Carp anglers fish spots further out than they can cast. They need a radio-controlled bait boat that takes loose groundbait and up to three baited lines out from the bank, drops each where and when the angler chooses, and comes back to be loaded again. It works on fresh water among weed, in rain and small waves, often at night. It is launched by hand from shallow margins and travels in a car, stowed at any angle.

Customers already own sealed lead-acid batteries of 12 V and 7 Ah, 65 x 150 x 95 mm and 2.6 kg, with 6.3 mm tabs, and a charger with a 5.5 x 2.1 mm plug. The boat must use both. Lines hang from it by a loop or a small ring. If the radio signal is lost, the boat must stop driving and keep its load.

The maker assembles leisure craft and has a general workshop, with suppliers for castings, laminates, machining, plastics, sheet metal, tube, rubber, welding, coatings and electronics.

| Need | Target or limit |
|---|---|
| Yearly volume | 300 |
| Size with the antenna off | 950 x 560 x 350 mm at most |
| Mass ready to run, without bait | 15 kg at most |
| Bait | 6 kg of wet groundbait (1 kg per litre), dropped at once |
| Lines | 3, each dropped by itself, also while it pulls with 5 N |
| Running time | 2 h per charge |
| Supply | 12 V, mean draw 84 W at most |
| Speed with full load | 1 m/s at least |
| Control range | 500 m |
| Water needed to float, loaded | 200 mm at most |
| Upward pull when lifted | 600 N |

---

**Six litres above the water**

The bait settles the layout. Six kilograms of wet groundbait is six litres, and it has to leave at once. A hopper that tips over the side puts 59 N up to 280 mm off the middle at the size limit, a heeling moment of 16 N m. A single hull with a door in its bottom has that door under water, so the bait soaks and the door needs a real seal. I take two floats with an open tunnel between them and drop the bait through the tunnel's roof.

Loaded, the boat weighs 19.6 kg. The floats are about 100 mm wide at the keel and 133 mm at the flange, and displace roughly 0.14 litres per millimetre of depth, so they sink about 140 mm. The tunnel roof stands at 170 mm, which leaves the outlet 30 mm above still water.

That leaves 169 mm up to the roof at 339 mm. A straight trunk fills the lower part, and the deckhouse roof is a funnel that falls 76 mm to the throat, at 40 to 45 degrees. A fall of 33 mm would keep the roof at 296 mm, but with slopes of only 20 to 24 degrees, where sticky bait may need a shake that nobody can give it far out. The steeper funnel lifts six litres of bait by only about 11 mm, to 32 mm below the roof. Filled to the brim it takes about nine litres, so a line painted in it marks six. The lamp sits below the roof, to stay under 350 mm, and the upper vent close under it, or battery gas would collect above.

The tall roof costs little stability. Loaded, the centre of gravity stands about 165 mm above the keels. The floats' middles are 342 mm apart and their waterplane is about 0.18 m², which puts the metacentre 0.18 m² x (0.171 m)² / 0.0196 m³ = 0.27 m above the centre of buoyancy, itself at about 70 mm. That leaves about 175 mm of metacentric height.

The door is one 2 mm aluminium plate, hinged along the outlet's starboard edge. The bait opens it, so it needs no motor, and the angler pushes it shut. Evenly spread bait pulls 59 N at 82 mm from the hinge. The catch is held 144 mm out, with about 36 N, door included. Open, the door swings to about 95 degrees, where two rubber buffers meet the float. They sit at two thirds of the door's width, close to its centre of percussion, so the hinge feels little of the blow. The open door ends about 3 mm above the keel line.

A 6 mm stainless pin holds the catch, 48 mm above the loaded waterline. Friction of 0.25 at the catch and in the guide comes to about 21 N, and the spring adds 7 N by the time the pin leaves the catch. With a little for the O-ring, that is 30 N on an 8 mm arm, or 0.24 N m. A standard servo rated at 0.5 N m does it, and holding takes no current.

**Two screws, no rudder**

A rudder needs a servo and another seal, and does nothing when the boat stands still. Two propellers 342 mm apart steer by their difference in speed. Each takes 0.05 N m at 6,000 rpm, 31 W, from a 12 V brushed can motor with its own fan. I estimate 8 N of thrust from each inside its guard.

The motors lie below the waterline, so the shafts matter. Each 4 mm stainless shaft runs in two bronze bushes in a brass tube full of grease, with a lip seal ahead of both. A relief valve opens at 0.2 bar, before the grease gun can lift the seal, which bears 0.5. One bent bracket holds motor and tube in line, and a jaw coupling takes up the rest. The stern is raised 70 mm, so the 47.5 mm propellers and their slotted stainless guards stay above the keels. The bars behind each propeller cover 13 % of its jet.

Two hours at 84 W is 168 Wh, the full rating of two of the customer's batteries. One would give 84 Wh, or 1.4 hours at a cruising draw of 58 W even on paper. One stands in each float, well forward, to balance the drives. A 15 A fuse guards each. The speed controllers allow 17 A for 1 s and then hold a motor to 4 A, so a weeded propeller slows instead of burning its winding.

**Lines that let go**

A clip that grips the line depends on friction, which changes with wet and dirt. Instead, a 3 mm brass pin crosses a slit and the loop hangs on it. A 12 V solenoid draws the pin 5 mm, to 1 mm behind the slit, whose wall strips the loop off. At 11 V I count on 7.6 N from the solenoid. The spring takes 3 N and the O-ring 1.4 N, which leaves 3.2 N. A loop pulling with 5 N causes about 2 x 5 x 0.25 = 2.5 N of friction. Two releases sit on the deck's sides and one at the stern, with their slits over the deck's rounded outer edge.

**A lid that lifts the boat**

The batteries must come out, so the deckhouse is a lid, and the handle sits on it, 48 mm aft of the boat's middle. Six M4 screws hold it on a 5 mm foam gasket. Blind brass inserts pass through the whole stack and set the gasket's squeeze at 1.9 mm. Aluminium hoops, 12 mm square under the hatch edge and 8 mm under the deckhouse, keep both faces flat between screws.

The pull of 600 N is about three times the loaded weight. The handle is a 10 mm stainless bar. Its grip lies 45 mm below the roof, with over 100 mm free before and behind it for the hand. A hand 80 mm wide gives 300 N x (82 - 20) mm = 18.6 N m, or 189 MPa, against about 205 MPa yield for soft 304. Each foot lies at 45 degrees and pries on its M5 bolt with up to 212 N x (45 + 7) mm / 13 mm = 0.85 kN. Backing plates of 80 x 36 mm spread that over the funnel's 3.8 mm wall.

**How it is made**

Four large shells at 300 a year do not justify injection tools up to 840 mm long, and hand laminating takes a mould's time for every boat. I vacuum-form them in ASA, which stands sunlight, and rout the edges and openings. This asks for leaning walls, rounded corners and no undercuts. The floats are deep for their width, so the thickness at their bottoms must be measured on the first formings. So must the funnel's 3.8 mm, on which the handle relies, as the tall deckhouse stretches its sheet to nearly twice its area.

Brackets, trays, door and guards are laser-cut and bent. Latch and release pins, inserts and tubes are turned, acetal blocks are milled and gaskets die-cut. The electronics box is the one injection-moulded piece of our own: its posts and board supports come in one shot.

**Wiring, assembly and service**

Box, distribution board and receiver sit on the tunnel roof behind the trunk. Controllers and breakers sit on the floats' inner walls by the motors. Power runs in 1.5 mm² pairs, and in 2.5 mm² to the main switch. The antenna lead leaves the box along the port side, under the deck, to a 9 dBi whip on the bow. Two meshed vents let battery gas out.

The trunk is bonded into the hull first. Each drive is built on the bench and bonded in whole, followed by shafts, guards, trays, door, latch and electronics. The deck is fitted out and tested before it is bonded on. Batteries go in through the hatch by carrying loops, and the deckhouse closes everything. Charging uses a capped socket at the stern, so the six screws come out only for service.

**Check against the brief**

- Volume: the processes suit 300 a year.
- Size: met, 843 x 504 x 339 mm over releases and roof, antenna off, of 950 x 560 x 350 mm.
- Mass: met, 8.4 kg and two batteries of 2.6 kg make about 13.6 kg, of 15 kg.
- Bait: six litres fit, up to 32 mm below the roof, but they bury the handle; about four litres fit with it clear, so the rest must go in once the boat floats, which the buyer must still be asked about. Boilies pack looser, so about 4 kg of them reach the line, and 6 kg the brim. Dropping sticky bait at once is to be tested. The latched door hangs 1.5 mm below its rim, so fine pellets and liquid get out, and wave crests over 30 mm get in; the rim still needs a soft seal.
- Lines: 5 N is met on paper with 0.7 N to spare, but only with a cool coil. One 20 K warmer has 8 % more resistance and pulls about 1 N less, which misses. A stronger solenoid is needed, then to be tested wet.
- Running time: two hours with the handset's throttle capped at the cruising 58 W, an estimate with nothing to spare, to be tested. At such drains the batteries give about 58 x 2 = 116 Wh, so without the cap two hours would be missed at a steady 84 W (1.4 hours at best) and flat out (1.2 hours at best). If the test falls short, the cap goes lower, which costs some speed: 1 m/s takes about 96 / 1.3³ = 44 W.
- Supply: met, 12 V and 58 W with the throttle capped. Without the cap the boat would draw 96 W flat out, over the 84 W mean.
- Speed: I estimate 1.3 m/s without the cap, and 1.3 x ∛(58/96) = 1.1 m/s with it; to be tested loaded. Floats this short will not go much faster.
- Range: 500 m is to be tested over water.
- Depth: met, about 140 of 200 mm.
- Lifting: not shown. Under a hand 80 mm wide the bar comes to 189 of 205 MPa, too close on assumed supports. A hook at its middle would bring it to about 250 MPa, past yield. A 12 mm bar, with feet and grip to suit, must replace it: 145 MPa under the hook. The funnel wall and the bonded joints need a 600 N pull test.
- Signal loss: the receiver's failsafe sets both drives to neutral, and latch and releases stay shut without current.
- Batteries and charger: batteries and plug fit. The charger's output must still be asked, as it has to suit a 2 A fuse and a diode.
- Stowing: straps and bonded trays hold the batteries; a shake test upside down must prove them.

The electronics box keeps off drips but is not watertight, so both gaskets and the vents' mesh have to do their work, which a test under spray and waves must still show.

design.py (build123d, millimetres) builds the pieces and their assembly, and ends with product, the parts list, where each made piece names the folder of its shop programs. Its other words: bodies: what moves as one, the first standing still; joins: how the copies of a body hold; joints: a tree, each at 0 in the pose drawn; after: joints that move first; holds_by: the pair that keeps a setting, or hand, or load; flexible: thin and springy; stops: copies that meet at the end of a range; followers: pushed along until they touch; springs: their two ends; cables: drawn only; order: each copy with the way it comes from, and how far; show: about six seconds of the product at work; along: threaded on before the wire is fixed; in_place: wound, tied or threaded where it sits; carries: the load of its use; yearly: how many are made in a year; spec: the ratings, loads, sizes and flows of such a product; drives: what moves each axis; tools: tool points with their payload; balances: it walks, flies, swims or balances. Part 1 of 3:

FILE: design.py
import functools
import math

from build123d import *

# The bow points to -y, port is +x, and the keels stand on z = 0.

LENGTH, BEAM = 840, 500
FLANGE_Z, DECK_Z, ROOF_Z = 190, 222, 339
HULL_WALL, DECK_WALL, HOUSE_WALL, TRUNK_WALL = 2.5, 3, 3.8, 2.6
STEM_X = 175
# A float's plan: outer side, inner side, bow, stem radius, where the outer and the inner curve begin, stern, stern corner radius
LIP_PLAN = (BEAM / 2, 96, -LENGTH / 2, 19, -185, -185, LENGTH / 2, 18)
SHEER_PLAN = (236, 103, -403, 8, -160, -150, 407, 11)
KEEL_PLAN = (222, 120, -388, 9, -130, -140, 398, 11)
DECK_FOOT_PLAN = (236, 109, -404, 10, -170, -175, 407, 16)
DECK_TOP_PLAN = (226, 119, -394, 8, -150, -160, 397, 10)
LIP_CROSS_Y, DECK_CROSS_Y, DECK_RUN, LIP_DROP = -250, -236, 10, 4
FLANGE_INSET = 4.5  # the hull's flange lies inside the deck's lip
TUNNEL_Z, TUNNEL_Y, TUNNEL_END_Y = 170, -234, 389
BILGE_R, SHOULDER_R = 8, 8
RISE_FROM_Y, RISE_TO_Y, COUNTER_Z = 190, 290, 70  # the stern is raised over the propellers
RISE = math.atan2(COUNTER_Z, RISE_TO_Y - RISE_FROM_Y)
DECK_LEAN = math.atan2(DECK_RUN, DECK_Z - FLANGE_Z - DECK_WALL)
BRIDGE_Z = TUNNEL_Z + HULL_WALL

# Deckhouse plans: half width, front, back, corner radius
HOUSE_FOOT, HOUSE_TOP = (170, -176, 318, 30), (156, -162, 302, 22)
HOUSE_RIM, THROAT = (142, -148, 288, 14), (66, -58, 206, 12)
FRONT_ANGLE, HOUSE_FLANGE = 37, 24
THROAT_Z, LEDGE_Z, LEDGE = 263, 243, 10
DECK_GASKET, TRUNK_GASKET, SQUEEZE = 5, 8, 0.38  # free thicknesses of closed-cell foam
GASKET_SINK = SQUEEZE / 3  # drawn at its free thickness, a gasket reaches so far into the face under it, and the rest into the deckhouse
HOUSE_Z = DECK_Z + DECK_GASKET * (1 - SQUEEZE)
HOUSE_LEAN = math.atan2(HOUSE_FOOT[0] - HOUSE_TOP[0], ROOF_Z - HOUSE_Z - HOUSE_WALL)
FALL = math.atan2(ROOF_Z - THROAT_Z, HOUSE_RIM[0] - THROAT[0])
HATCH_OUT = 10  # the hatch reaches so far under the deckhouse's flange, so that the batteries pass upright
FRAME, FRAME_WALL, FRAME_BUTT_X, FRAME_GAP = 12, 1, 70, 1  # square tube under the hatch's edge; its ends meet where it bends least
FRAME_Z = DECK_Z - DECK_WALL - FRAME
COVER_FRAME, COVER_FRAME_PLAY, COVER_FRAME_BOW = 8, 3, 32  # square tube under the deckhouse's foot, which hangs clear in the hatch
VENT_AT, VENT_D, VENT_PATCH_D = ((100, 247), (-100, 317)), 16, 26  # a low inlet and a high outlet for battery gas and warm air, each 120 mm2 clear
COVER_SCREW_X, COVER_SCREW_Y, COVER_SCREW_OUT = 120, 84, HATCH_OUT + FRAME / 2
INSERT_D, INSERT_FLANGE, INSERT_THREAD, INSERT_LENGTH = 7, (14, 2), 8.5, 12.5
COVER_HOLE, COVER_WASHER = INSERT_D + 1, (4.3, 12, 1)  # the inserts pass through the flange, and the washers seat on them

# Hopper trunk, door and hinge. The hopper holds 6 litres up to a line painted in the funnel, 32 mm below the roof: 6 kg of wet groundbait, or about 4 kg of boilies
HOPPER_Y = (THROAT[1] + THROAT[2]) / 2
TRUNK, TRUNK_DRAFT, TRUNK_FLANGE = (152, 282, 14), 3, (194, 312, 10)  # width, length, corner radius
TRUNK_TOP_Z = LEDGE_Z - TRUNK_GASKET * (1 - SQUEEZE)
OUTLET = (146, 274, 12)
DOOR_T, DOOR_WIDTH, DOOR_LENGTH, DOOR_LIP, DOOR_CURL = 2, 162, 284, 12, 290
HINGE_D, KNUCKLE_R = 4, 2.15
DOOR_GAP = 1.5  # the latched door can be lifted so far, so that the pin always finds its window
DOOR_LIFT = round(math.degrees(DOOR_GAP / (DOOR_WIDTH - 2 * DOOR_T)), 2)
HINGE_X, HINGE_DROP = -82, KNUCKLE_R + DOOR_T + DOOR_GAP
HINGE_Z = TUNNEL_Z - HINGE_DROP
BLOCK, BLOCK_PLAY, BLOCK_SCREW_X, HINGE_SEAT = (24, 12, 16), 0.5, 7.5, 8
BLOCK_Y = DOOR_LENGTH / 2 + BLOCK_PLAY
# The door swings past plumb, until two rubber buffers meet the starboard float. They sit at its centre of percussion, so that the hinge feels no blow.
BUFFER, BUFFER_THREAD, BUFFER_X, BUFFER_PITCH = (20, 25), (6, 8), DOOR_WIDTH * 2 / 3, 160
TUNNEL_LEAN = math.atan2(KEEL_PLAN[1] - SHEER_PLAN[1], FLANGE_Z + 2)
HINGE_TO_WALL = (KEEL_PLAN[1] + HINGE_X) * math.cos(TUNNEL_LEAN) - (HINGE_Z + 1) * math.sin(TUNNEL_LEAN)
DOOR_SWING = round(90 + math.degrees(TUNNEL_LEAN + (HINGE_TO_WALL + KNUCKLE_R - BUFFER[1]) / (BUFFER_X + BUFFER[0] / 2)), 1)
CATCH_T, CATCH_X, CATCH_WIDTH, CATCH_HEIGHT, CATCH_SCREW_Y = 10, 64, 24, 25, 7.5
CATCH_WINDOW, CATCH_RAMP, CATCH_RAMP_ANGLE = 9, 12, 35  # the ramp's top passes inside the pin's tip

# Latch, measured outward along its pin from the trunk's inner face
LATCH_Z, LATCH_D, LATCH_TRAVEL, LATCH_TIP, LATCH_TAIL, LATCH_BEVEL = 188, 6, 8, -14.5, 31, 5.5
LATCH_PLAY, LATCH_GROOVE = 0.05, (0, 1.3, 4.3)  # groove: start, width, diameter, for a greased O-ring 4.2 x 1
BRACKET_T, BEND_R = 2, 2
GUIDE_D, GUIDE_THREAD, GUIDE_NOSE, GUIDE_FLOOR, GUIDE_END = 16, 10, -6, 53, 57
GUIDE_SHOULDER = TRUNK_WALL + BRACKET_T
CROSS_PIN_AT, CROSS_PIN_D, CROSS_PIN_LENGTH, GUIDE_SLOT = 27, 3, 16, 3.2
LATCH_SPRING = dict(wire=0.6, outer=5.5, active_coils=16, free_length=30, fitted_length=GUIDE_FLOOR - LATCH_TAIL)
SERVO, SERVO_HOLES, SERVO_CUTOUT = (40.5, 20.2, 36), (48, 10), (41, 21)  # standard servo
SERVO_SHAFT, SERVO_TAB, SERVO_TAB_T = 10, 8.5, 2.5
HORN_WIDTH, HORN_LENGTH, HORN_T, HORN_UP, HORN_REACH = 4.4, 16, 3, 9, 8
HORN_REST, HORN_SWING = 15, 45  # draws the pin back 7.2 of its 8 mm, and is nearly square to it while it carries the door
SERVO_OUT = CROSS_PIN_AT + HORN_REACH * math.tan(math.radians(HORN_REST)) - (CROSS_PIN_D + HORN_WIDTH) / 2 / math.cos(math.radians(HORN_REST))
SERVO_UP = 15
SHELF_UP = SERVO_UP + SERVO_TAB - BRACKET_T
SHELF_FROM, SHELF_TO, SHELF_OUT, SHELF_DOWN, SHELF_SCREW = -13, 49, 41, -10, 42

# Line releases, measured outward from the deck's wall. A pin crosses the slit into the outer jaw, and the rig hangs on it by a loop or ring, so that no friction holds it.
# The solenoid draws the pin out of the slit, whose wall strips the loop off. To load a rig, the handset's key is held (5 s at most) while its loop is pushed up into the slit.
RELEASE_Y, RELEASE_Z, RELEASE_D, RELEASE_HEIGHT = 240, 206, 22, 19.5
RELEASE_CONE, RELEASE_SLIT_D, RELEASE_TIP_D, RELEASE_FLATS = 6, 19, 12, (18, 5.5)  # flats: across, from where
SEALED = 0.8  # a rubber washer of 1 mm, squeezed
RELEASE_SEAT, RELEASE_THREAD, RELEASE_TAP, RELEASE_CHAMBER, RELEASE_TRAVEL = SEALED, 12, 7.5, 9, 5
SLIT_FROM, SLIT_TO, SLIT_PAST = 15, 17, 4  # the slit opens downward, over the outer edge of the deck's lip, and leaves the loop room over the pin
RELEASE_PIN_D, RELEASE_PLAY, PIN_TIP = 3, 0.05, SLIT_TO + 2  # drawn back, the tip stands 1 mm behind the slit
RELEASE_GROOVE = (10, 1.3, 4.65)  # start, width, diameter, for a greased O-ring 2.8 x 1 round the pin
COLLAR_D, COLLAR_Z, PLUNGER_Z, PIN_STUD = 8.5, RELEASE_CHAMBER - 1, -6, 6  # the collar stops on the chamber's floor
SOLENOID, SOLENOID_NOSE, SPRING_FLOOR, SPRING_SEAT_T = (20, 40), 4.8, -10, 1.5
PLUNGER, PLUNGER_NECK, PLUNGER_TIP_D, PLUNGER_CONE = (8, 25), (6, 6.5), 4, 45  # captive behind the spring's seat, with a conical pole for the long stroke
INNER_SEAT = -DECK_WALL - SEALED  # under the deck, behind a second washer
# The spring's 3 N shut the pin against 1.4 N of drag in its O-ring. Of the solenoid's 7.6 N at 11 V, 3.2 N are left: enough to draw the pin from a loop that pulls with 6 N.
RELEASE_SPRING = dict(wire=0.5, outer=8, active_coils=7, free_length=34, fitted_length=COLLAR_Z - SPRING_FLOOR)

# Drives, measured aft along the shaft from the motor's face
SHAFT_X, MOTOR_Y, MOTOR_Z, SHAFT_ANGLE = 171, 128, 61, 6
MOTOR, MOTOR_PILOT, MOTOR_HOLES, MOTOR_SHAFT = (36, 57), 13, 25, (3.17, 17)  # 555 can motor
CUT_OUT, CUT_OUT_AT = (7.5, 4.5, 20), -30  # a thermal switch on top of the can, between its air slots
MOUNT_WIDTH, MOUNT_DROP, MOUNT_LENGTH, MOUNT_SCREW_X, MOUNT_PLAY, KEY_HOLE = 40, 30, 46, 14.5, 0.2, 5
PAD = (86, 30)  # as wide as the float's flat floor, so that the bilges centre it
COUPLING_AT, COUPLING_D, COUPLING_LENGTH, COUPLING_HUB, GRUB_IN, GRUB_LENGTH = 6, 20, 25, 8.5, 4.5, 8
SHAFT_D, SHAFT_PLAY, SHAFT_FROM, SHAFT_TO, SHAFT_THREAD, FLAT, FLAT_LENGTH = 4, 0.05, 19.5, 227.5, 15, 0.4, 10
WASHER_T, ASTERN_WASHER_T, END_PLAY = 0.8, 1, 0.1
BUSH_D, BUSH_LENGTH, BUSH_FLANGE, BUSH_GRIP = 6, 10, 2, 0.04
TUBE_D, TUBE_BORE, TUBE_LENGTH = 8, 5.5, 153
SHAFT_SEAL, SEAL_RECESS = (12, 6), 8.2  # radial shaft seal 4 x 12 x 6, ahead of both bushes and their grease
CLIP_GROOVE, CLIP_T = (1, 1.1, 12.5), 1  # start, width, diameter, for a retaining ring DIN 472 12 x 1 ahead of the seal
GREASE_D, GREASE_LENGTH, SPIGOT_D, GREASE_AT, NIPPLE_THREAD = 20, 48, 16, 72, 5
# Grease that passes the front bush leaves the pocket behind the seal by a relief valve, at 0.2 bar; the seal bears 0.5. The tube is full when grease shows there.
SEAL_POCKET, RELIEF_AT, RELIEF_THREAD = 15, 53, 6
SPIGOT_AT = COUPLING_AT + COUPLING_LENGTH + ASTERN_WASHER_T + 2 * END_PLAY
TUBE_AT = SPIGOT_AT + SEAL_RECESS + SEAL_POCKET + BUSH_FLANGE
NUT_AT = TUBE_AT + TUBE_LENGTH + BUSH_FLANGE + WASHER_T + 2 * END_PLAY
BOSS_D, BOSS_LENGTH, GLUE_GAP = 18, 24, 0.1
PROP_D, PROP_PITCH, PROP_BLADES, PROP_HUB = 47.5, 32, 3, (10, 15)  # takes 0.05 N m at 6000 rpm, and gives 9 N in open water, about 8 N in its guard
GUARD_T, GUARD_R, GUARD_HALF, GUARD_DEPTH, GUARD_FLANGE = 1, 1, 32, 66, 47
GUARD_Y, GUARD_TOP, GUARD_NOSE, GUARD_TIP, GUARD_GAP = 346, 82, -138, -149, 2.5  # its sides follow the hull's rise, and its floor runs on to meet it
GUARD_SCREWS, GUARD_SLOT, GUARD_PITCH = (80, 60), 6, 10
GRILLE_PITCH, GRILLE_BAR, GRILLE_SLOTS = 12, 1.5, 5  # the bars cover 13 % of the jet

# Batteries, far enough forward that the boat floats level
BATTERY, BATTERY_Y, BATTERY_SEAT, TAB_X = (65, 150, 95), -145, (68, 150.2), 22
TRAY_T, TRAY_WIDTH, TRAY_LEG, TRAY_TOP, TRAY_FOOT, TRAY_HEIGHT = 1.5, 82, 60, 180, 14, 14
STRAP_WIDTH, STRAP_T, STRAP_Y = 25, 1.2, 35  # the strap lies aft of the battery's middle, under the hatch
LIFTER_WIDTH, LIFTER_FOOT, LIFTER_UP = 20, 45, 18
CRADLE, CRADLE_LAYERS = (82, 172, 10), 2
FUSE, FUSE_Y, FUSE_Z, TERMINAL = (32, 24, 13), 75, 140, (9, 20, 4.4)
BATTERY_Z = HULL_WALL + TRAY_HEIGHT

# Electronics
BOX, BOX_WALL, BOX_DRAFT, BOX_NOTCH, LID_T = (184, 74, 56), 2.4, 1, (53, 25), 3
# The box butts against the trunk's flange, which keeps its lid 10 mm from the deckhouse's back wall.
BOX_Y = HOPPER_Y + (TRUNK_FLANGE[1] + BOX[1]) / 2 - (BOX[2] - TRUNK_WALL) * math.tan(math.radians(BOX_DRAFT))
BOX_POSTS, BOX_POST = (173, 63), 6.4
BOARD, BOARD_X, BOARD_HOLES, BOARD_UP = (120, 56, 1.6), -10, (110, 46), 10.5
BOARD_TOP = BRIDGE_Z + BOARD_UP + BOARD[2]
SOCKET_X = 44
SOCKETS = {"J1": (SOCKET_X, -20), "J2": (-SOCKET_X, -20), "J3": (-16, -14), "J4": (SOCKET_X, -8), "J5": (-SOCKET_X, -8),
           "J6": (30, -1), "J7": (-30, 2), "J8": (SOCKET_X, 11.5), "J9": (-SOCKET_X, 17)}
BATTERY_SOCKETS, CONTROLLER_SOCKETS = ("J1", "J2"), ("J4", "J5")
XT_PITCH, XT_HEIGHT, XT60_PITCH, XT60_HEIGHT, XH_PITCH, XH_HEIGHT = 5, 19, 7.2, 24, 2.5, 10  # XT30, XT60 and JST XH
RECEIVER, RECEIVER_AT, RECEIVER_PLUGS = (24, 46, 13), (68, 4), 9
CONTROLLER, CONTROLLER_Y, CONTROLLER_Z = (45, 32, 26), 205, 125
BREAKER_Y, BREAKER_Z = 130, 112
JACK_X, JACK_THREAD = -70, 8
LOOM_X, CLIP_YS = 205, (-112, 10, 120)

# Deck fittings
ANTENNA_AT, ANTENNA_D, ANTENNA_LENGTH, ANTENNA_UP, SMA_D = (198, -214), 14, 392, 4, 6.35  # RP-SMA, 1/4-36
SWITCH_AT, SWITCH_D = (-193, -192), 12
RED_AT, GREEN_AT, LIGHT_THREAD, LIGHT_D, LIGHT_SEAT = (148, -211), (175, 354), 8, 12, 1.6
LAMP_Z, LAMP_WIDTH, LAMP_HINGE, LAMP_TILT, LAMP_SCREWS = 272, 60, (-23, 15), 40, (16, -12)
BEZEL_D, BEZEL_FROM, BEZEL_TO, LENS_D, LENS_UP = 44, 48, 70, 31, 4

# Handle
HANDLE_Y, BAR_D, GRIP_D = 48, 10, 14
ARCH_R, ARCH_ANGLE, ARCH_RUN, KNEE_R, KNEE_RUN = 220, 12, 16, 16, 8
BAR_END, BAR_SLACK, BAR_CHAMFER = 20, 3, 0.5  # each foot slides 3 mm either way on its plain end and turns freely, so that it finds its bolt
FOOT_D, FOOT_LENGTH, FOOT_FLAT, FOOT_BOLT = 16, 46, 7.2, 32
BACKING = (36, 80, 2)

PILOT_D, CLEAR_3, CLEAR_4, CLEAR_5, CLEAR_6, NYLON_3 = 2.3, 3.4, 4.5, 5.5, 6.6, 0.5
INSERT_HOLE = INSERT_D + 2 * GLUE_GAP
UP = (Align.CENTER, Align.CENTER, Align.MIN)
DOWN = (Align.CENTER, Align.CENTER, Align.MAX)
SIDES = (1, -1)


# Places

def shaft_line(side):
    """At a motor's face: z runs aft along the shaft, y is up."""
    slope = math.radians(SHAFT_ANGLE)
    return Plane((side * SHAFT_X, MOTOR_Y, MOTOR_Z), (-1, 0, 0), (0, math.cos(slope), -math.sin(slope))).location


def point(place, *at):
    return (place * Pos(*at)).position


def way(place, *along):
    return point(place, *along) - place.position


def deck_wall(heading, foot, along):
    """On the deck's sloping wall that faces heading: z points out of it, y is up."""
    out = foot - (RELEASE_Z - FLANGE_Z - DECK_WALL) * math.tan(DECK_LEAN)
    return Rot(Z=heading) * Plane((out, along, RELEASE_Z), (0, 1, 0), (math.cos(DECK_LEAN), 0, math.sin(DECK_LEAN))).location


def funnel_side(side):
    """At the throat's edge under the handle: z runs up the slope, y stands square on it."""
    return Plane((side * THROAT[0], HANDLE_Y, THROAT_Z), (0, side, 0), (side * math.cos(FALL), 0, math.sin(FALL))).location


def tunnel_wall(side, y, z):
    """Inside a float, on its wall toward the tunnel: z points into the float, y is up."""
    return Plane((side * (KEEL_PLAN[1] + HULL_WALL - (z + 1) * math.tan(TUNNEL_LEAN)), y, z), (0, side, 0), (side * math.cos(TUNNEL_LEAN), 0, math.sin(TUNNEL_LEAN))).location


def front_radius(plan):
    return plan[3] + (plan[0] - plan[3]) / math.sin(math.radians(FRONT_ANGLE))


def cover_screws():
    radius = front_radius(HOUSE_FOOT)
    front = HOUSE_FOOT[1] + radius - math.sqrt((radius + COVER_SCREW_OUT) ** 2 - COVER_SCREW_X**2)
    return [(side * x, y) for side in SIDES for x, y in ((COVER_SCREW_X, front), (HOUSE_FOOT[0] + COVER_SCREW_OUT, COVER_SCREW_Y), (COVER_SCREW_X, HOUSE_FOOT[2] + COVER_SCREW_OUT))]


def grid(pitches, x=0, y=0):
    return [(x + a * pitches[0] / 2, y + b * pitches[1] / 2) for a in SIDES for b in SIDES]


DRAFT = math.radians(TRUNK_DRAFT)
LATCH = Plane((TRUNK[0] / 2 - (LATCH_Z - BRIDGE_Z) * math.tan(DRAFT), HOPPER_Y, LATCH_Z), (0, 1, 0), (math.cos(DRAFT), 0, math.sin(DRAFT))).location
SERVO_PLACE = LATCH * Pos(HORN_REACH, SERVO_UP, SERVO_OUT) * Rot(X=90)
SERVO_SCREWS = grid(SERVO_HOLES, SERVO_SHAFT)
HINGE = Pos(HINGE_X, HOPPER_Y, HINGE_Z)
DOOR_TOP = HINGE_Z + KNUCKLE_R + DOOR_T
CATCH_EYE = LATCH_Z - (LATCH.position.X - CATCH_X) * math.tan(DRAFT) - (CATCH_WINDOW - LATCH_D) / 2 - DOOR_TOP
CATCH = Pos(CATCH_X, HOPPER_Y, DOOR_TOP)
CATCH_SCREWS = [(-CATCH_T / 2, side * CATCH_SCREW_Y) for side in SIDES]
DOOR_HOLES = [(CATCH_X - HINGE_X + x, y) for x, y in CATCH_SCREWS]
BUFFER_HOLES = [(BUFFER_X, side * BUFFER_PITCH / 2) for side in SIDES]
BLOCKS = [Pos(HINGE_X, HOPPER_Y + side * BLOCK_Y, TUNNEL_Z) * Rot(Z=90 - side * 90) for side in SIDES]
BLOCK_SCREWS = [(HINGE_X + a * BLOCK_SCREW_X, HOPPER_Y + b * (BLOCK_Y + BLOCK[1] / 2)) for b in SIDES for a in SIDES]
RELEASES = [deck_wall(0, DECK_FOOT_PLAN[0], RELEASE_Y), deck_wall(180, DECK_FOOT_PLAN[0], -RELEASE_Y), deck_wall(90, DECK_FOOT_PLAN[6], 0)]
JACK = deck_wall(90, DECK_FOOT_PLAN[6], -JACK_X)
SHAFTS = [shaft_line(side) for side in SIDES]
PAD_TOP = point(SHAFTS[0], 0, -MOUNT_DROP, MOUNT_LENGTH / 2)
RISE_INSIDE = Plane((0, RISE_FROM_Y, 0), (1, 0, 0), (0, -math.sin(RISE), math.cos(RISE))).offset(HULL_WALL)
BOSS_AT = (RISE_INSIDE.origin - SHAFTS[0].position).dot(RISE_INSIDE.z_dir) / way(SHAFTS[0], 0, 0, 1).dot(RISE_INSIDE.z_dir)
BOSS_MITRE = 90 - math.degrees(RISE) - SHAFT_ANGLE
GUARD_HOLES = [at for side in SIDES for at in grid(GUARD_SCREWS, side * SHAFT_X, GUARD_Y)]
BATTERIES = [Pos(side * SHAFT_X, BATTERY_Y, BATTERY_Z) for side in SIDES]
BOX_PLACE = Pos(0, BOX_Y, BRIDGE_Z)
LIGHTS = [RED_AT, GREEN_AT, (-GREEN_AT[0], GREEN_AT[1])]
LAMP = Plane((0, HOUSE_FOOT[1] + (LAMP_Z - HOUSE_Z - HOUSE_WALL) * math.tan(HOUSE_LEAN), LAMP_Z), (1, 0, 0), (0, -math.cos(HOUSE_LEAN), math.sin(HOUSE_LEAN))).location
BACK_LEAN = math.atan2(HOUSE_FOOT[2] - HOUSE_TOP[2], ROOF_Z - HOUSE_Z - HOUSE_WALL)
VENTS = [Plane((x, HOUSE_TOP[2] + (ROOF_Z - z) * math.tan(BACK_LEAN), z), (1, 0, 0), (0, math.cos(BACK_LEAN), math.sin(BACK_LEAN))).location for x, z in VENT_AT]
LAMP_WALL_R = front_radius(HOUSE_FOOT) + (front_radius(HOUSE_TOP) - front_radius(HOUSE_FOOT)) * (LAMP_Z + LAMP_SCREWS[1] - HOUSE_Z) / (ROOF_Z - HOUSE_Z)
LAMP_FIXINGS = [Pos(0, LAMP_SCREWS[1], -LAMP_WALL_R) * Rot(Y=side * math.degrees(LAMP_SCREWS[0] / LAMP_WALL_R)) * Pos(0, 0, LAMP_WALL_R) for side in SIDES]
KNEE_X = ARCH_R * math.sin(math.radians(ARCH_ANGLE)) + ARCH_RUN * math.cos(math.radians(ARCH_ANGLE)) + KNEE_R * (math.sin(math.radians(ARCH_ANGLE)) + math.sin(FALL))
KNEE_UP = (KNEE_X - THROAT[0] + FOOT_FLAT * math.sin(FALL)) / math.cos(FALL)
FEET = [funnel_side(side) * Pos(0, FOOT_FLAT, KNEE_UP + KNEE_RUN) for side in SIDES]
HANDLE = Pos(0, HANDLE_Y, point(FEET[0], 0, 0, -KNEE_RUN).Z)
FOOT_BOLTS = [foot * Pos(0, -FOOT_FLAT - HOUSE_WALL, FOOT_BOLT) * Rot(X=90) for foot in FEET]
CONTROLLERS = [tunnel_wall(side, CONTROLLER_Y, CONTROLLER_Z) for side in SIDES]
FUSES = [tunnel_wall(side, FUSE_Y, FUSE_Z) for side in SIDES]
BREAKERS = [tunnel_wall(side, BREAKER_Y, BREAKER_Z) for side in SIDES]


def socket_place(name):
    return Pos(BOARD_X + SOCKETS[name][0], BOX_Y + SOCKETS[name][1], BOARD_TOP)


# Outlines

def inset(plan, d):
    outer, inner, bow, tip, outer_y, inner_y, stern, corner = plan
    return (outer - d, inner + d, bow + d, tip - d, outer_y, inner_y, stern - d, corner - d)


def float_plan(plan, z=0):
    """The port float from above: straight sides, two arcs that meet the round stem, a square stern."""
    outer, inner, bow, tip, outer_y, inner_y, stern, corner = plan
    centre, meets = Vector(STEM_X, bow + tip), []
    for x, y in ((outer, outer_y), (inner, inner_y)):
        across, along = abs(x - STEM_X), y - centre.Y
        radius = (across**2 + along**2 - tip**2) / (2 * (across - tip))
        meets.append(centre + (centre - Vector(x - math.copysign(radius, x - STEM_X), y)).normalized() * tip)
    with BuildSketch(Plane.XY.offset(z), mode=Mode.PRIVATE) as sketch:
        with BuildLine():
            Polyline((inner, inner_y), (inner, stern), (outer, stern), (outer, outer_y))
            TangentArc((outer, outer_y), meets[0], tangent=(0, -1))
            ThreePointArc(meets[0], (STEM_X, bow), meets[1])
            TangentArc((inner, inner_y), meets[1], tangent=(0, -1))
        make_face()
        fillet(sketch.vertices().group_by(Axis.Y)[-1], corner)
    return sketch.sketch.face()


def twin_plan(plan, cross, z=0, notch=8):
    """Both floats and the bridge between them, whose front edge lies at cross."""
    side = float_plan(plan)
    with BuildSketch(Plane.XY.offset(z), mode=Mode.PRIVATE) as sketch:
        add([side, side.mirror(Plane.YZ)])
        with Locations((0, cross)):
            Rectangle(2 * STEM_X, plan[6] - cross, align=(Align.CENTER, Align.MIN))
        fillet([v for v in sketch.vertices() if abs(v.Y - cross) < 0.001 and abs(v.X) < STEM_X], notch)
    return sketch.sketch.face()


def house_plan(plan, z=0, grow=0):
    """The deckhouse from above: straight sides and back, and an arc for a front."""
    half, front, back, corner = plan[0] + grow, plan[1] - grow, plan[2] + grow, plan[3] + grow
    sin, cos = math.sin(math.radians(FRONT_ANGLE)), math.cos(math.radians(FRONT_ANGLE))
    radius = front_radius(plan) + grow
    bow, side = (radius * sin, front + radius * (1 - cos)), front + radius - (radius - corner) * cos
    with BuildSketch(Plane.XY.offset(z), mode=Mode.PRIVATE) as sketch:
        with BuildLine():
            Polyline((-half, side), (-half, back), (half, back), (half, side))
            TangentArc((half, side), bow, tangent=(0, -1))
            ThreePointArc(bow, (0, front), (-bow[0], bow[1]))
            TangentArc((-half, side), (-bow[0], bow[1]), tangent=(0, -1))
        make_face()
        fillet(sketch.vertices().group_by(Axis.Y)[-1], corner)
    return sketch.sketch.face()


def hopper_plan(size, z=0):
    with BuildSketch(Plane.XY.offset(z), mode=Mode.PRIVATE) as sketch:
        with Locations((0, HOPPER_Y)):
            RectangleRounded(*size)
    return sketch.sketch.face()


def flange_plan():
    return twin_plan(inset(LIP_PLAN, FLANGE_INSET), LIP_CROSS_Y + FLANGE_INSET)


def hatch_plan():
    return house_plan(HOUSE_FOOT, 0, HATCH_OUT)


def folded(plane, corners, thickness, radius):
    """The section of a bent sheet whose middle line runs through corners."""
    points = [Vector(c) for c in corners]
    normals = [(b - a).normalized().rotate(Axis.Z, 90) * thickness / 2 for a, b in zip(points, points[1:])]
    shifts = [normals[0], *((a + b) / (1 + a.dot(b) / a.dot(a)) for a, b in zip(normals, normals[1:])), normals[-1]]
    with BuildSketch(plane, mode=Mode.PRIVATE) as sketch:
        with BuildLine():
            Polyline([p + s for p, s in zip(points, shifts)] + [p - s for p, s in zip(points, shifts)][::-1], close=True)
        make_face()
        for p, s, a, b in zip(points[1:], shifts[1:], normals, normals[1:]):
            inward = s * math.copysign(1, a.cross(b).Z)
            fillet(sketch.vertices().sort_by_distance(p + inward)[0], radius)
            fillet(sketch.vertices().sort_by_distance(p - inward)[0], radius + thickness)
    return sketch.sketch.face()


def turned(*profile):
    """A half section (radius, z) to revolve about z."""
    with BuildSketch(Plane.XZ, mode=Mode.PRIVATE) as sketch:
        with BuildLine():
            Polyline(*profile, close=True)
        make_face()
    return sketch.sketch.face()


def level(shape, z):
    return [e for e in shape.edges() if all(abs((e @ t).Z - z) < 0.01 for t in (0, 0.3, 0.5, 1))]


def foot_of(shape):
    """The edges where a raised shape stands on its ledge."""
    return shape.faces().filter_by(Plane.XY).group_by(Axis.Z)[1][0].inner_wires()[0].edges()


def bore(place, diameter, depth):
    """A drilled hole from place along its -z, with the drill's point."""
    radius = diameter / 2
    return place * Solid.revolve(turned((0, 1), (radius, 1), (radius, -depth), (0, -depth - 0.6 * radius)), 360, Axis.Z)


# Shells

@functools.cache
def hull_body(depth):
    """All that lies further than depth inside the hull's outer skin, with a slab over the flange."""
    under, shift = FLANGE_Z - HULL_WALL + depth, depth * math.tan(RISE / 2)
    with BuildPart() as side:
        loft([float_plan(inset(KEEL_PLAN, depth), -1), float_plan(inset(SHEER_PLAN, depth), FLANGE_Z + 1)], ruled=True)
        with BuildSketch(Plane.YZ) as profile:
            Polygon((-LENGTH, depth), (RISE_FROM_Y - shift, depth), (RISE_TO_Y - shift, COUNTER_Z + depth), (LENGTH, COUNTER_Z + depth), (LENGTH, ROOF_Z), (-LENGTH, ROOF_Z), align=None)
            fillet(profile.vertices().sort_by_distance((RISE_FROM_Y, 0))[0], 60 - depth)
            fillet(profile.vertices().sort_by_distance((RISE_TO_Y, COUNTER_Z))[0], 30 + depth)
        extrude(amount=BEAM, mode=Mode.INTERSECT)
        bottom = [e for f in side.faces() if f.normal_at().Z < -0.5 for e in f.edges()]
        fillet([e for e in bottom if bottom.count(e) == 1], BILGE_R - depth)
    with BuildPart() as bridge:
        with BuildSketch(Plane.YZ) as profile:
            Polygon((TUNNEL_Y + depth + 3, TUNNEL_Z + depth), (TUNNEL_END_Y - depth - 3, TUNNEL_Z + depth), (TUNNEL_END_Y - depth, FLANGE_Z + 1), (TUNNEL_Y + depth, FLANGE_Z + 1), align=None)
            fillet(profile.vertices().group_by(Axis.Y)[0], SHOULDER_R - depth)
        extrude(amount=STEM_X, both=True)
    with BuildPart() as body:
        add([side.part, side.part.mirror(Plane.YZ), bridge.part])
        fillet([e for e in body.edges(Select.NEW) if e.center().Z < FLANGE_Z], SHOULDER_R - HULL_WALL + depth)
        with Locations((0, 0, under)):
            Box(BEAM + 60, LENGTH + 60, 20, align=UP)
        fillet([e for e in level(body.part, under) if abs(e.center().X) < BEAM / 2 and abs(e.center().Y) < LENGTH / 2], 1.5 + depth)
    return body.part


def make_hull():
    outside, inside, flange = hull_body(0), hull_body(HULL_WALL), flange_plan()
    with BuildPart() as hull:
        add(outside)
        extrude(Pos(Z=-1) * flange, ROOF_Z, dir=(0, 0, 1), mode=Mode.INTERSECT)
        add(inside, mode=Mode.SUBTRACT)
        extrude(hopper_plan(OUTLET, TUNNEL_Z), 5, both=True, mode=Mode.SUBTRACT)
        with Locations([(*at, TUNNEL_Z) for at in BLOCK_SCREWS]):
            Cylinder(CLEAR_3 / 2, 10, mode=Mode.SUBTRACT)
        with Locations([(*at, COUNTER_Z) for at in GUARD_HOLES]):
            Cylinder(INSERT_HOLE / 2, 10, mode=Mode.SUBTRACT)
        with Locations([shaft * Pos(Z=BOSS_AT) for shaft in SHAFTS]):
            Cylinder((TUBE_D + GLUE_GAP) / 2, 30, mode=Mode.SUBTRACT)
    return hull.part


@functools.cache
def deck_body(depth):
    """All that lies further than depth under the deck's outer skin, down to below its lip."""
    ledge, across = FLANGE_Z + DECK_WALL - depth, depth * math.tan(math.pi / 4 - DECK_LEAN / 2)
    with BuildPart() as raised:
        loft([twin_plan(inset(DECK_FOOT_PLAN, across), DECK_CROSS_Y + across, ledge, 6 + across),
              twin_plan(inset(DECK_TOP_PLAN, across), DECK_CROSS_Y + DECK_RUN + across, DECK_Z - depth, 10 + across)], ruled=True)
        fillet(level(raised.part, DECK_Z - depth), 7 - depth)
    with BuildPart() as body:
        loft([twin_plan(inset(LIP_PLAN, depth - 2), LIP_CROSS_Y + depth - 2, FLANGE_Z - 50, 4 + depth),
              twin_plan(inset(LIP_PLAN, depth + 0.5), LIP_CROSS_Y + depth + 0.5, ledge, 6 + depth)], ruled=True)
        fillet(level(body.part, ledge), 4 - depth)
        add(raised.part)
        fillet(foot_of(body.part), 1 + depth)
    return body.part


DECK_HOLES = [(*ANTENNA_AT, 6.5), (*SWITCH_AT, SWITCH_D + 0.3), *((*at, LIGHT_THREAD + 0.3) for at in LIGHTS), *((*at, INSERT_HOLE) for at in cover_screws())]


def make_deck():
    outside, inside, hatch = deck_body(0), deck_body(DECK_WALL), hatch_plan()
    with BuildPart() as deck:
        add(outside)
        split(bisect_by=Plane.XY.offset(FLANGE_Z - LIP_DROP))
        add(inside, mode=Mode.SUBTRACT)
        extrude(Pos(Z=DECK_Z) * hatch, 5, both=True, mode=Mode.SUBTRACT)
        with BuildSketch(Plane.XY.offset(DECK_Z)):
            for x, y, diameter in DECK_HOLES:
                with Locations((x, y)):
                    Circle(diameter / 2)
        extrude(amount=5, both=True, mode=Mode.SUBTRACT)
        with Locations(RELEASES):
            Cylinder((RELEASE_THREAD + 0.3) / 2, 10, mode=Mode.SUBTRACT)
        with Locations(JACK):
            Cylinder((JACK_THREAD + 0.2) / 2, 10, mode=Mode.SUBTRACT)
    return deck.part


@functools.cache
def house_body(depth):
    """All that lies further than depth under the deckhouse's outer skin, with a slab under its flange."""
    foot, roof, ledge = HOUSE_Z + HOUSE_WALL - depth, ROOF_Z - depth, LEDGE_Z + HOUSE_WALL - depth
    across, knee = depth * math.tan(math.pi / 4 - HOUSE_LEAN / 2), THROAT_Z - depth / math.cos(FALL) + depth * math.tan(FALL)
    with BuildPart() as body:
        loft([house_plan(HOUSE_FOOT, foot, -across), house_plan(HOUSE_TOP, roof, -across)], ruled=True)
        fillet(level(body.part, roof), 7 - depth)
        with Locations((0, HOPPER_Y, foot)):
            Box(470, 620, 20, align=DOWN)
        fillet(foot_of(body.part), 2 + depth)
        loft([house_plan(HOUSE_RIM, roof, depth * math.tan(FALL / 2)), house_plan(THROAT, knee, depth), house_plan(THROAT, ledge, depth - 2)], ruled=True, mode=Mode.SUBTRACT)
        fillet(body.faces().sort_by(Axis.Z)[-1].inner_wires()[0].edges(), 12 - depth)
        fillet(level(body.part, knee), 5 - depth)
        fillet(level(body.part, ledge), 1 + depth)
    return body.part


def make_deckhouse():
    outside, inside = house_body(0), house_body(HOUSE_WALL)
    with BuildPart() as house:
        add(outside)
        extrude(house_plan(HOUSE_FOOT, DECK_Z, HOUSE_FLANGE), ROOF_Z, dir=(0, 0, 1), mode=Mode.INTERSECT)
        add(inside, mode=Mode.SUBTRACT)
        extrude(house_plan(THROAT, LEDGE_Z, 4 - LEDGE), 5, both=True, mode=Mode.SUBTRACT)
        with Locations([(*at, HOUSE_Z) for at in cover_screws()]):
            Cylinder(COVER_HOLE / 2, 10, mode=Mode.SUBTRACT)
        with Locations(FOOT_BOLTS):
            Cylinder(CLEAR_5 / 2, 10, mode=Mode.SUBTRACT)
        with Locations([LAMP * fixing for fixing in LAMP_FIXINGS]):
            Cylinder(CLEAR_3 / 2, 10, mode=Mode.SUBTRACT)
        with Locations(VENTS):
            Cylinder(VENT_D / 2, 10, mode=Mode.SUBTRACT)
    return house.part


@functools.cache
def trunk_body(depth):
    """All that lies further than depth inside the trunk's outer skin, with a slab under its flange."""
    foot, top = BRIDGE_Z + TRUNK_WALL - depth, TRUNK_TOP_Z - depth
    grow = [(TRUNK_WALL - depth) / math.cos(DRAFT) - (z - BRIDGE_Z) * math.tan(DRAFT) for z in (foot, top)]
    with BuildPart() as body:
        loft([hopper_plan((TRUNK[0] + 2 * g, TRUNK[1] + 2 * g, TRUNK[2] + g), z) for g, z in zip(grow, (foot, top))], ruled=True)
        fillet(level(body.part, top), 6 - depth)
        with Locations((0, HOPPER_Y, foot)):
            Box(TRUNK_FLANGE[0] + 40, TRUNK_FLANGE[1] + 30, 20, align=DOWN)
        fillet(foot_of(body.part), 1 + depth)
    return body.part


def make_hopper_trunk():
    outside, inside = trunk_body(0), trunk_body(TRUNK_WALL)
    with BuildPart() as trunk:
        add(outside)
        extrude(hopper_plan(TRUNK_FLANGE, TUNNEL_Z), 100, dir=(0, 0, 1), mode=Mode.INTERSECT)
        add(inside, mode=Mode.SUBTRACT)
        extrude(house_plan(THROAT, TRUNK_TOP_Z, 4 - LEDGE), 5, both=True, mode=Mode.SUBTRACT)
        with Locations([(*at, BRIDGE_Z) for at in BLOCK_SCREWS], LATCH * Pos(SHELF_SCREW, 0, 0)):
            Cylinder(CLEAR_3 / 2, 10, mode=Mode.SUBTRACT)
        with Locations(LATCH):
            Cylinder((GUIDE_THREAD + 0.2) / 2, 10, mode=Mode.SUBTRACT)
    return trunk.part


FRAME_BOW = math.degrees(math.asin(COVER_SCREW_X / (front_radius(HOUSE_FOOT) + COVER_SCREW_OUT)))
# A hoop: its tube's size, how far its middle lies outside the deckhouse's foot, and half the angle of its front arc
HATCH_HOOP, COVER_HOOP = (FRAME, COVER_SCREW_OUT, FRAME_BOW), (COVER_FRAME, HATCH_OUT - COVER_FRAME_PLAY - COVER_FRAME / 2, COVER_FRAME_BOW)


def frame_plan(z, grow, bow):
    """As the hatch, but straight from each end of the front arc to its corner, where the bender clamps it."""
    half, back, radius = HOUSE_FOOT[0] + grow, HOUSE_FOOT[2] + grow, front_radius(HOUSE_FOOT) + grow
    front, angle = HOUSE_FOOT[1] - grow, math.radians(bow)
    x, y = radius * math.sin(angle), front + radius * (1 - math.cos(angle))
    knee = y + (half - x) * math.tan(angle)
    with BuildSketch(Plane.XY.offset(z), mode=Mode.PRIVATE) as sketch:
        with BuildLine():
            Polyline((-x, y), (-half, knee), (-half, back), (half, back), (half, knee), (x, y))
            ThreePointArc((x, y), (0, front), (-x, y))
        make_face()
        fillet([v for v in sketch.vertices() if abs(v.X) > x + 1], HOUSE_FOOT[3] + grow)
    return sketch.sketch.face()


def hoop(size, out, bow):
    rings = [(frame_plan(wall, out + size / 2 - wall, bow), frame_plan(wall, out - size / 2 + wall, bow)) for wall in (0, FRAME_WALL)]
    with BuildPart() as frame:
        for (outer, inner), height, mode in zip(rings, (size, size - 2 * FRAME_WALL), (Mode.ADD, Mode.SUBTRACT)):
            extrude(Face(outer.outer_wire(), [inner.outer_wire()]), height, dir=(0, 0, 1), mode=mode)
        with Locations((FRAME_BUTT_X, HOUSE_FOOT[2] + out, 0)):
            Box(FRAME_GAP, 2 * size, size, align=UP, mode=Mode.SUBTRACT)
    return frame.part


def make_hatch_frame():  # keeps the deck's edge flat between the cover's screws
    tube = hoop(*HATCH_HOOP)
    with BuildPart() as frame:
        add(tube)
        with Locations([(*at, FRAME) for at in cover_screws()]):
            Hole(INSERT_HOLE / 2, FRAME)
    return frame.part


def make_cover_frame():  # keeps the deckhouse's flange flat on its gasket, and spreads the handle's pull over all six screws
    return hoop(*COVER_HOOP)


def make_deck_gasket():  # at its free thickness
    outer, hatch = house_plan(HOUSE_FOOT, 0, HOUSE_FLANGE - 1), hatch_plan()
    with BuildPart() as gasket:
        with BuildSketch():
            add(outer)
            add(hatch, mode=Mode.SUBTRACT)
            with Locations(cover_screws()):
                Circle(INSERT_HOLE / 2, mode=Mode.SUBTRACT)
        extrude(amount=DECK_GASKET)
    return gasket.part


def make_trunk_gasket():  # at its free thickness
    outer, inner = house_plan(THROAT, 0, 4 - LEDGE + TRUNK_GASKET), house_plan(THROAT, 0, 4 - LEDGE)
    with BuildPart() as gasket:
        with BuildSketch():
            add(outer)
            add(inner, mode=Mode.SUBTRACT)
        extrude(amount=TRUNK_GASKET)
    return gasket.part


DECK_BARREL, GUARD_BARREL = HOUSE_Z + HOUSE_WALL - FRAME_Z, HULL_WALL - 0.2


def insert_back(barrel):
    """How far an insert reaches behind its flange's face."""
    return max(INSERT_FLANGE[1], INSERT_LENGTH - barrel)


def blind_insert(barrel):
    """A flanged M4 nut that is closed behind, so that no water passes; its barrel locates it in its hole."""
    r = INSERT_D / 2
    with BuildPart() as insert:
        revolve(turned((0, -insert_back(barrel)), (r, -insert_back(barrel)), (r, barrel - 0.3), (r - 0.3, barrel), (0, barrel)), Axis.Z)
        Cylinder(INSERT_FLANGE[0] / 2, INSERT_FLANGE[1], align=DOWN)
        add([bore(Pos(Z=barrel), 3.3, INSERT_THREAD + 1.5)], mode=Mode.SUBTRACT)
        with Locations((0, 0, barrel)):
            Cylinder(2, INSERT_THREAD, align=DOWN, mode=Mode.SUBTRACT)
    return insert.part


def make_deck_insert():  # passes hatch frame, deck and flange: it takes the screw's preload, and sets the gasket's squeeze
    return blind_insert(DECK_BARREL)


def make_guard_insert():
    return blind_insert(GUARD_BARREL)


# Handle

def handle_path(run):
    """An arch, and a knee at each end that turns up the funnel's slope for run."""
    with BuildLine(mode=Mode.PRIVATE) as path:
        slope = Vector(math.cos(FALL), math.sin(FALL))
        line = Line(Vector(-KNEE_X - run * slope.X, run * slope.Y), (-KNEE_X, 0))
        knee = ARCH_ANGLE + math.degrees(FALL)
        for radius, angle, straight in ((KNEE_R, knee, ARCH_RUN), (ARCH_R, -2 * ARCH_ANGLE, ARCH_RUN), (KNEE_R, knee, run)):
            arc = JernArc(line @ 1, line % 1, radius, angle)
            line = Line(arc @ 1, arc @ 1 + (arc % 1) * straight)
    return Plane.XZ * Wire(path.edges())


def make_handle_bar():  # its ends point apart, so that it is captive once both feet are bolted down
    path = handle_path(KNEE_RUN + BAR_END)
    with BuildPart() as bar:
        with BuildSketch(Plane(path @ 0, z_dir=path % 0)):
            Circle(BAR_D / 2)
        sweep(path=path)
        chamfer([end.edge() for end in bar.faces().filter_by(GeomType.PLANE)], BAR_CHAMFER)
    return bar.part


def make_handle_grip():
    path = handle_path(KNEE_RUN - 0.5)
    with BuildPart() as grip:
        with BuildSketch(Plane(path @ 0, z_dir=path % 0)):
            Circle(GRIP_D / 2)
            Circle(BAR_D / 2, mode=Mode.SUBTRACT)
        sweep(path=path)
    return grip.part


FOOT_SOCKET, FOOT_BOLT_TAP = (BAR_D + GLUE_GAP, BAR_END + BAR_SLACK), 9


def make_handle_foot():
    r = FOOT_D / 2
    with BuildPart() as foot:
        revolve(turned((0, 0), (r - 0.5, 0), (r, 0.5), (r, FOOT_LENGTH - 1.5), (r - 1.5, FOOT_LENGTH), (0, FOOT_LENGTH)), Axis.Z)
        split(bisect_by=Plane.ZX.offset(-FOOT_FLAT))
        add(bore(Rot(X=180), *FOOT_SOCKET), mode=Mode.SUBTRACT)
        Cone(FOOT_SOCKET[0] / 2 + BAR_CHAMFER, FOOT_SOCKET[0] / 2, BAR_CHAMFER, align=UP, mode=Mode.SUBTRACT)
        bolt = Pos(0, -FOOT_FLAT, FOOT_BOLT) * Rot(X=90)
        add(bore(bolt, 4.2, FOOT_BOLT_TAP + 5 / 3), mode=Mode.SUBTRACT)
        with Locations(bolt):
            Cylinder(5 / 2, FOOT_BOLT_TAP, align=DOWN, mode=Mode.SUBTRACT)
    return foot.part


def make_backing_plate():
    with BuildPart() as plate:
        with BuildSketch():
            RectangleRounded(BACKING[1], BACKING[0], 6)
            Circle(CLEAR_5 / 2, mode=Mode.SUBTRACT)
        extrude(amount=BACKING[2])
    return plate.part


# Door, hinge and latch

def make_door():  # about its hinge
    mid = KNUCKLE_R + DOOR_T / 2
    section = folded(Plane.XZ, [(0, mid), (DOOR_WIDTH - DOOR_T / 2, mid), (DOOR_WIDTH - DOOR_T / 2, mid + DOOR_T / 2 - DOOR_LIP)], DOOR_T, DOOR_T)
    with BuildPart() as door:
        extrude(section, DOOR_LENGTH / 2, both=True)
        fillet(door.edges().filter_by(Axis.X).group_by(Axis.Z)[0], 5)
        with BuildSketch(Plane.YZ):
            with Locations((0, mid)):
                Rectangle(DOOR_LENGTH, DOOR_T)
        revolve(axis=Axis((0, 0, 0), (0, -1, 0)), revolution_arc=DOOR_CURL)
        with Locations([(*at, KNUCKLE_R + DOOR_T) for at in DOOR_HOLES]):
            Hole(CLEAR_3 / 2, DOOR_T)
        with Locations([(*at, KNUCKLE_R + DOOR_T) for at in BUFFER_HOLES]):
            Hole(CLEAR_6 / 2, DOOR_T)
    return door.part


def make_door_buffer():
    with BuildPart() as buffer:
        Cylinder(BUFFER[0] / 2, BUFFER[1], align=DOWN)
        fillet(buffer.edges().sort_by(Axis.Z)[0], 1.5)
        Hole(BUFFER_THREAD[0] / 2, BUFFER_THREAD[1])
    return buffer.part


CATCH_PILOT = 9.5


def catch_profile():
    top, back = CATCH_HEIGHT + CATCH_RAMP, CATCH_RAMP * math.tan(math.radians(CATCH_RAMP_ANGLE))
    return turned((0, 0), (0, CATCH_HEIGHT), (-back, top), (-CATCH_T, top), (-CATCH_T, 0))


def make_door_catch():  # of acetal, so that the pin slides dry; its ramp pushes the pin back as the door is shut
    profile = catch_profile()
    with BuildPart() as catch:
        extrude(profile, CATCH_WIDTH / 2, both=True)
        with BuildSketch(Plane.YZ):
            with Locations((0, CATCH_EYE)):
                Circle(CATCH_WINDOW / 2)
        extrude(amount=-CATCH_T, mode=Mode.SUBTRACT)
        add([bore(Pos(*at) * Rot(X=180), PILOT_D, CATCH_PILOT) for at in CATCH_SCREWS], mode=Mode.SUBTRACT)
    return catch.part


def make_hinge_block():
    with BuildPart() as block:
        Box(*BLOCK, align=(Align.CENTER, Align.MIN, Align.MAX))
        add(bore(Pos(Z=-HINGE_DROP) * Rot(X=90), HINGE_D + 0.1, HINGE_SEAT), mode=Mode.SUBTRACT)
        add([bore(Pos(side * BLOCK_SCREW_X, BLOCK[1] / 2), PILOT_D, 11) for side in SIDES], mode=Mode.SUBTRACT)
    return block.part


HINGE_LENGTH = 2 * (BLOCK_Y + HINGE_SEAT) - 1


def make_hinge_pin():
    with BuildPart() as pin:
        Cylinder(HINGE_D / 2, HINGE_LENGTH)
        chamfer(pin.edges().filter_by(GeomType.CIRCLE), 0.3)
    return pin.part


GUIDE_RELIEF = (2, 8.6)

def make_latch_guide():
    r, nose = GUIDE_D / 2, GUIDE_THREAD / 2
    with BuildPart() as guide:
        revolve(turned((0, GUIDE_NOSE), (nose - 0.6, GUIDE_NOSE), (nose, GUIDE_NOSE + 0.6), (nose, GUIDE_SHOULDER - GUIDE_RELIEF[0]), (GUIDE_RELIEF[1] / 2, GUIDE_SHOULDER - GUIDE_RELIEF[0]),
                       (GUIDE_RELIEF[1] / 2, GUIDE_SHOULDER), (r, GUIDE_SHOULDER), (r, GUIDE_END - 0.5), (r - 0.5, GUIDE_END), (0, GUIDE_END)), Axis.Z)
        revolve(turned((0, GUIDE_NOSE), (LATCH_D / 2 + 0.4, GUIDE_NOSE), (LATCH_D / 2, GUIDE_NOSE + 0.4), (LATCH_D / 2, GUIDE_FLOOR - 1), (LATCH_D / 2 - 0.1, GUIDE_FLOOR - 1),
                       (LATCH_D / 2 - 0.1, GUIDE_FLOOR), (0, GUIDE_FLOOR)), Axis.Z, mode=Mode.SUBTRACT)
        with Locations((0, 0, GUIDE_END)):
            Hole(1, GUIDE_END - GUIDE_FLOOR)
        with BuildSketch(Plane.ZX):
            with Locations((CROSS_PIN_AT + LATCH_TRAVEL / 2, 0)):
                SlotOverall(LATCH_TRAVEL + CROSS_PIN_D + 0.04, GUIDE_SLOT)
        extrude(amount=r, mode=Mode.SUBTRACT)
    return guide.part


def make_latch_pin():  # bevelled below, so that the closing door pushes it back
    r, (start, width, root) = (LATCH_D - LATCH_PLAY) / 2, LATCH_GROOVE
    with BuildPart() as pin:
        revolve(turned((0, LATCH_TIP), (r, LATCH_TIP), (r, start), (root / 2, start), (root / 2, start + width), (r, start + width), (r, LATCH_TAIL - 0.3), (r - 0.3, LATCH_TAIL), (0, LATCH_TAIL)), Axis.Z)
        split(bisect_by=Plane((0, -r, LATCH_TIP + LATCH_BEVEL), z_dir=(0, 1, 1)))
        with BuildSketch(Plane.ZX):
            with Locations((CROSS_PIN_AT, 0)):
                Circle(CROSS_PIN_D / 2 - 0.015)
        extrude(amount=LATCH_D, both=True, mode=Mode.SUBTRACT)
    return pin.part


def coil(spring):
    with BuildPart() as tube:
        Cylinder(spring["outer"] / 2, spring["fitted_length"], align=UP)
        Hole(spring["outer"] / 2 - spring["wire"])
    return tube.part


def make_latch_spring():
    return coil(LATCH_SPRING)


def make_servo_bracket():
    wall, shelf = TRUNK_WALL + BRACKET_T / 2, SHELF_UP + BRACKET_T / 2
    section = folded(Plane.YZ.offset(SHELF_FROM), [(SHELF_DOWN, wall), (shelf, wall), (shelf, SHELF_OUT)], BRACKET_T, BEND_R)
    with BuildPart() as bracket:
        extrude(section, SHELF_TO - SHELF_FROM, dir=(1, 0, 0))
        with BuildSketch():
            Circle((GUIDE_THREAD + 0.3) / 2)
            with Locations((SHELF_SCREW, 0)):
                Circle(CLEAR_3 / 2)
        extrude(amount=GUIDE_SHOULDER, mode=Mode.SUBTRACT)
        with BuildSketch(Plane((HORN_REACH, SHELF_UP, SERVO_OUT), (1, 0, 0), (0, 1, 0))):
            with Locations((SERVO_SHAFT, 0)):
                Rectangle(*SERVO_CUTOUT)
            with Locations(SERVO_SCREWS):
                Circle(PILOT_D / 2)
        extrude(amount=BRACKET_T, mode=Mode.SUBTRACT)
    return bracket.part


def make_servo():
    with BuildPart() as servo:
        with BuildSketch():
            with Locations((SERVO_SHAFT, 0)):
                RectangleRounded(SERVO[0], SERVO[1], 1.5)
        extrude(amount=-SERVO[2])
        with BuildSketch(Plane.XY.offset(-SERVO_TAB)):
            with Locations((SERVO_SHAFT, 0)):
                RectangleRounded(SERVO_HOLES[0] + 7, SERVO[1] - 1, 1.5)
            with Locations(SERVO_SCREWS):
                Circle(CLEAR_3 / 2, mode=Mode.SUBTRACT)
        extrude(amount=-SERVO_TAB_T)
        Cylinder(6.5, 1, align=UP)
        with Locations((0, 0, 1)):
            Hole(3.03, 9)
    return servo.part


def make_servo_horn():
    top = SERVO_UP - HORN_UP
    with BuildPart() as horn:
        with BuildSketch(Plane.XY.offset(top)):
            Circle(6)
            with Locations(Rot(Z=HORN_REST) * Pos(-HORN_LENGTH / 2, 0)):
                SlotCenterToCenter(HORN_LENGTH, HORN_WIDTH)
        extrude(amount=-HORN_T)
        revolve(turned((0, -7.9), (3, -7.9), (3, 1.1), (4.5, 1.1), (4.5, top), (0, top)), Axis.Z)
    return horn.part


# Line releases

def release_cone():
    """The head's outside from its tip back, as (radius, z)."""
    return [(RELEASE_TIP_D / 2, RELEASE_HEIGHT), (RELEASE_SLIT_D / 2, SLIT_FROM), (RELEASE_D / 2, RELEASE_CONE)]


def make_release_head():
    r, guide, thread = RELEASE_D / 2, RELEASE_PIN_D / 2, RELEASE_THREAD / 2
    start, width, groove = RELEASE_GROOVE
    with BuildPart() as head:
        revolve(turned((0, RELEASE_HEIGHT), *release_cone(), (r, RELEASE_SEAT + 0.4), (r - 0.4, RELEASE_SEAT), (0, RELEASE_SEAT)), Axis.Z)
        revolve(turned((0, 0), (thread, 0), (thread, RELEASE_TAP), (thread - 0.5, RELEASE_TAP), (thread - 0.5, RELEASE_CHAMBER), (guide + 0.3, RELEASE_CHAMBER), (guide, RELEASE_CHAMBER + 0.3),
                       (guide, RELEASE_HEIGHT), (0, RELEASE_HEIGHT)), Axis.Z, mode=Mode.SUBTRACT)
        with Locations((0, 0, start)):
            Cylinder(groove / 2, width, align=UP, mode=Mode.SUBTRACT)
        with Locations((0, SLIT_PAST, SLIT_FROM)):
            Box(RELEASE_D, RELEASE_D, SLIT_TO - SLIT_FROM, align=(Align.CENTER, Align.MAX, Align.MIN), mode=Mode.SUBTRACT)
        with Locations((0, 0, RELEASE_FLATS[1])), GridLocations(RELEASE_FLATS[0] + r, 0, 2, 1):
            Box(r, RELEASE_D, RELEASE_HEIGHT, align=UP, mode=Mode.SUBTRACT)
    return head.part


def release_pin_profile():
    r, end = (RELEASE_PIN_D - RELEASE_PLAY) / 2, PLUNGER_Z - PIN_STUD
    return [(0, end), (1.1, end), (1.5, end + 0.4), (1.5, PLUNGER_Z - 1.3), (1.15, PLUNGER_Z - 1.3), (1.15, PLUNGER_Z), (2.5, PLUNGER_Z), (2.5, COLLAR_Z), (COLLAR_D / 2, COLLAR_Z),
            (COLLAR_D / 2, RELEASE_CHAMBER), (r, RELEASE_CHAMBER), (r, PIN_TIP - 0.5), (r - 0.3, PIN_TIP), (0, PIN_TIP)]


def make_release_pin():
    with BuildPart() as pin:
        revolve(turned(*release_pin_profile()), Axis.Z)
    return pin.part


def make_release_spring():
    return coil(RELEASE_SPRING)


def plunger_pole(tip, play=0):
    """The plunger's cone, or its seat in the core, as (radius, z) from its foot to the axis."""
    height = (PLUNGER[0] - PLUNGER_TIP_D) / 2 / math.tan(math.radians(PLUNGER_CONE / 2))
    return [(PLUNGER[0] / 2 + play, tip + height), (PLUNGER_TIP_D / 2 + play, tip), (0, tip)]


def make_solenoid():
    r, back, core = SOLENOID[0] / 2, INNER_SEAT - SOLENOID[1], PLUNGER_Z - PLUNGER[1] - RELEASE_TRAVEL
    neck, behind, pole = PLUNGER_NECK[0] / 2 + 0.15, SPRING_FLOOR - SPRING_SEAT_T, plunger_pole(core, 0.04)
    with BuildPart() as solenoid:
        revolve(turned((0, back), (r - 1, back), (r, back + 1), (r, INNER_SEAT), (RELEASE_THREAD / 2, INNER_SEAT), (RELEASE_THREAD / 2, SOLENOID_NOSE), (4.5, SOLENOID_NOSE), (4.5, SPRING_FLOOR),
                       (neck, SPRING_FLOOR), (neck, behind), (pole[0][0], behind), *pole), Axis.Z)
        with Locations((0, 0, core)):
            Hole(0.75, core - back)  # vents the plunger's room into the hull
        with Locations((0, 0, back)), GridLocations(RELEASE_FLATS[0] + r, 0, 2, 1):
            Box(r, 2 * r, 8, align=UP, mode=Mode.SUBTRACT)
    return solenoid.part


def make_plunger():  # held by its own coil while the release pin is screwed in
    neck, shoulder = PLUNGER_NECK[0] / 2, -PLUNGER_NECK[1]
    with BuildPart() as plunger:
        revolve(turned((0, 0), (neck, 0), (neck, shoulder), (PLUNGER[0] / 2, shoulder), *plunger_pole(-PLUNGER[1])), Axis.Z)
        Hole(1.5, PIN_STUD + 2)
    return plunger.part


# Drives

MOUNT_LEGS = ((MOTOR_PILOT, CLEAR_3), (SPIGOT_D, KEY_HOLE))


def make_motor_bracket():  # holds motor and stern tube in line
    half, base = BRACKET_T / 2, BRACKET_T / 2 - MOUNT_DROP
    section = folded(Plane.YZ, [(MOUNT_WIDTH / 2, half), (base, half), (base, MOUNT_LENGTH - half), (MOUNT_WIDTH / 2, MOUNT_LENGTH - half)], BRACKET_T, BEND_R)
    with BuildPart() as bracket:
        extrude(section, MOUNT_WIDTH / 2, both=True)
        for z, holes in zip((0, MOUNT_LENGTH - BRACKET_T), MOUNT_LEGS):
            leg = mount_leg(*holes)
            with BuildSketch(Plane.XY.offset(z)):
                Rectangle(MOUNT_WIDTH + 2, MOUNT_WIDTH + 2)
                add(leg, mode=Mode.SUBTRACT)
            extrude(amount=BRACKET_T, mode=Mode.SUBTRACT)
        with BuildSketch(Plane.ZX.offset(-MOUNT_DROP)):
            with Locations([(MOUNT_LENGTH / 2, side * MOUNT_SCREW_X) for side in SIDES]):
                Circle(CLEAR_3 / 2)
        extrude(amount=BRACKET_T, mode=Mode.SUBTRACT)
    return bracket.part


def mount_leg(pilot, hole):
    """A leg of the motor bracket. One takes the motor's pilot and screws; the other takes the grease collar's spigot, and lets a key through to those screws."""
    half = MOUNT_WIDTH / 2
    with BuildSketch(mode=Mode.PRIVATE) as leg:
        Rectangle(MOUNT_WIDTH, MOUNT_DROP, align=(Align.CENTER, Align.MAX))
        Circle(half)
        Circle((pilot + MOUNT_PLAY) / 2, mode=Mode.SUBTRACT)
        with GridLocations(MOTOR_HOLES, 0, 2, 1):
            Circle(hole / 2, mode=Mode.SUBTRACT)
    return leg.sketch.face()


PAD_FACE = Pos(Z=PAD_TOP.Z - HULL_WALL) * Rot(X=-SHAFT_ANGLE)


def make_motor_pad():
    with BuildPart() as pad:
        Box(*PAD, MOTOR_Z, align=UP)
        split(bisect_by=Plane(PAD_FACE), keep=Keep.BOTTOM)
        add([bore(PAD_FACE * Pos(side * MOUNT_SCREW_X, 0), PILOT_D, 13) for side in SIDES], mode=Mode.SUBTRACT)
    return pad.part
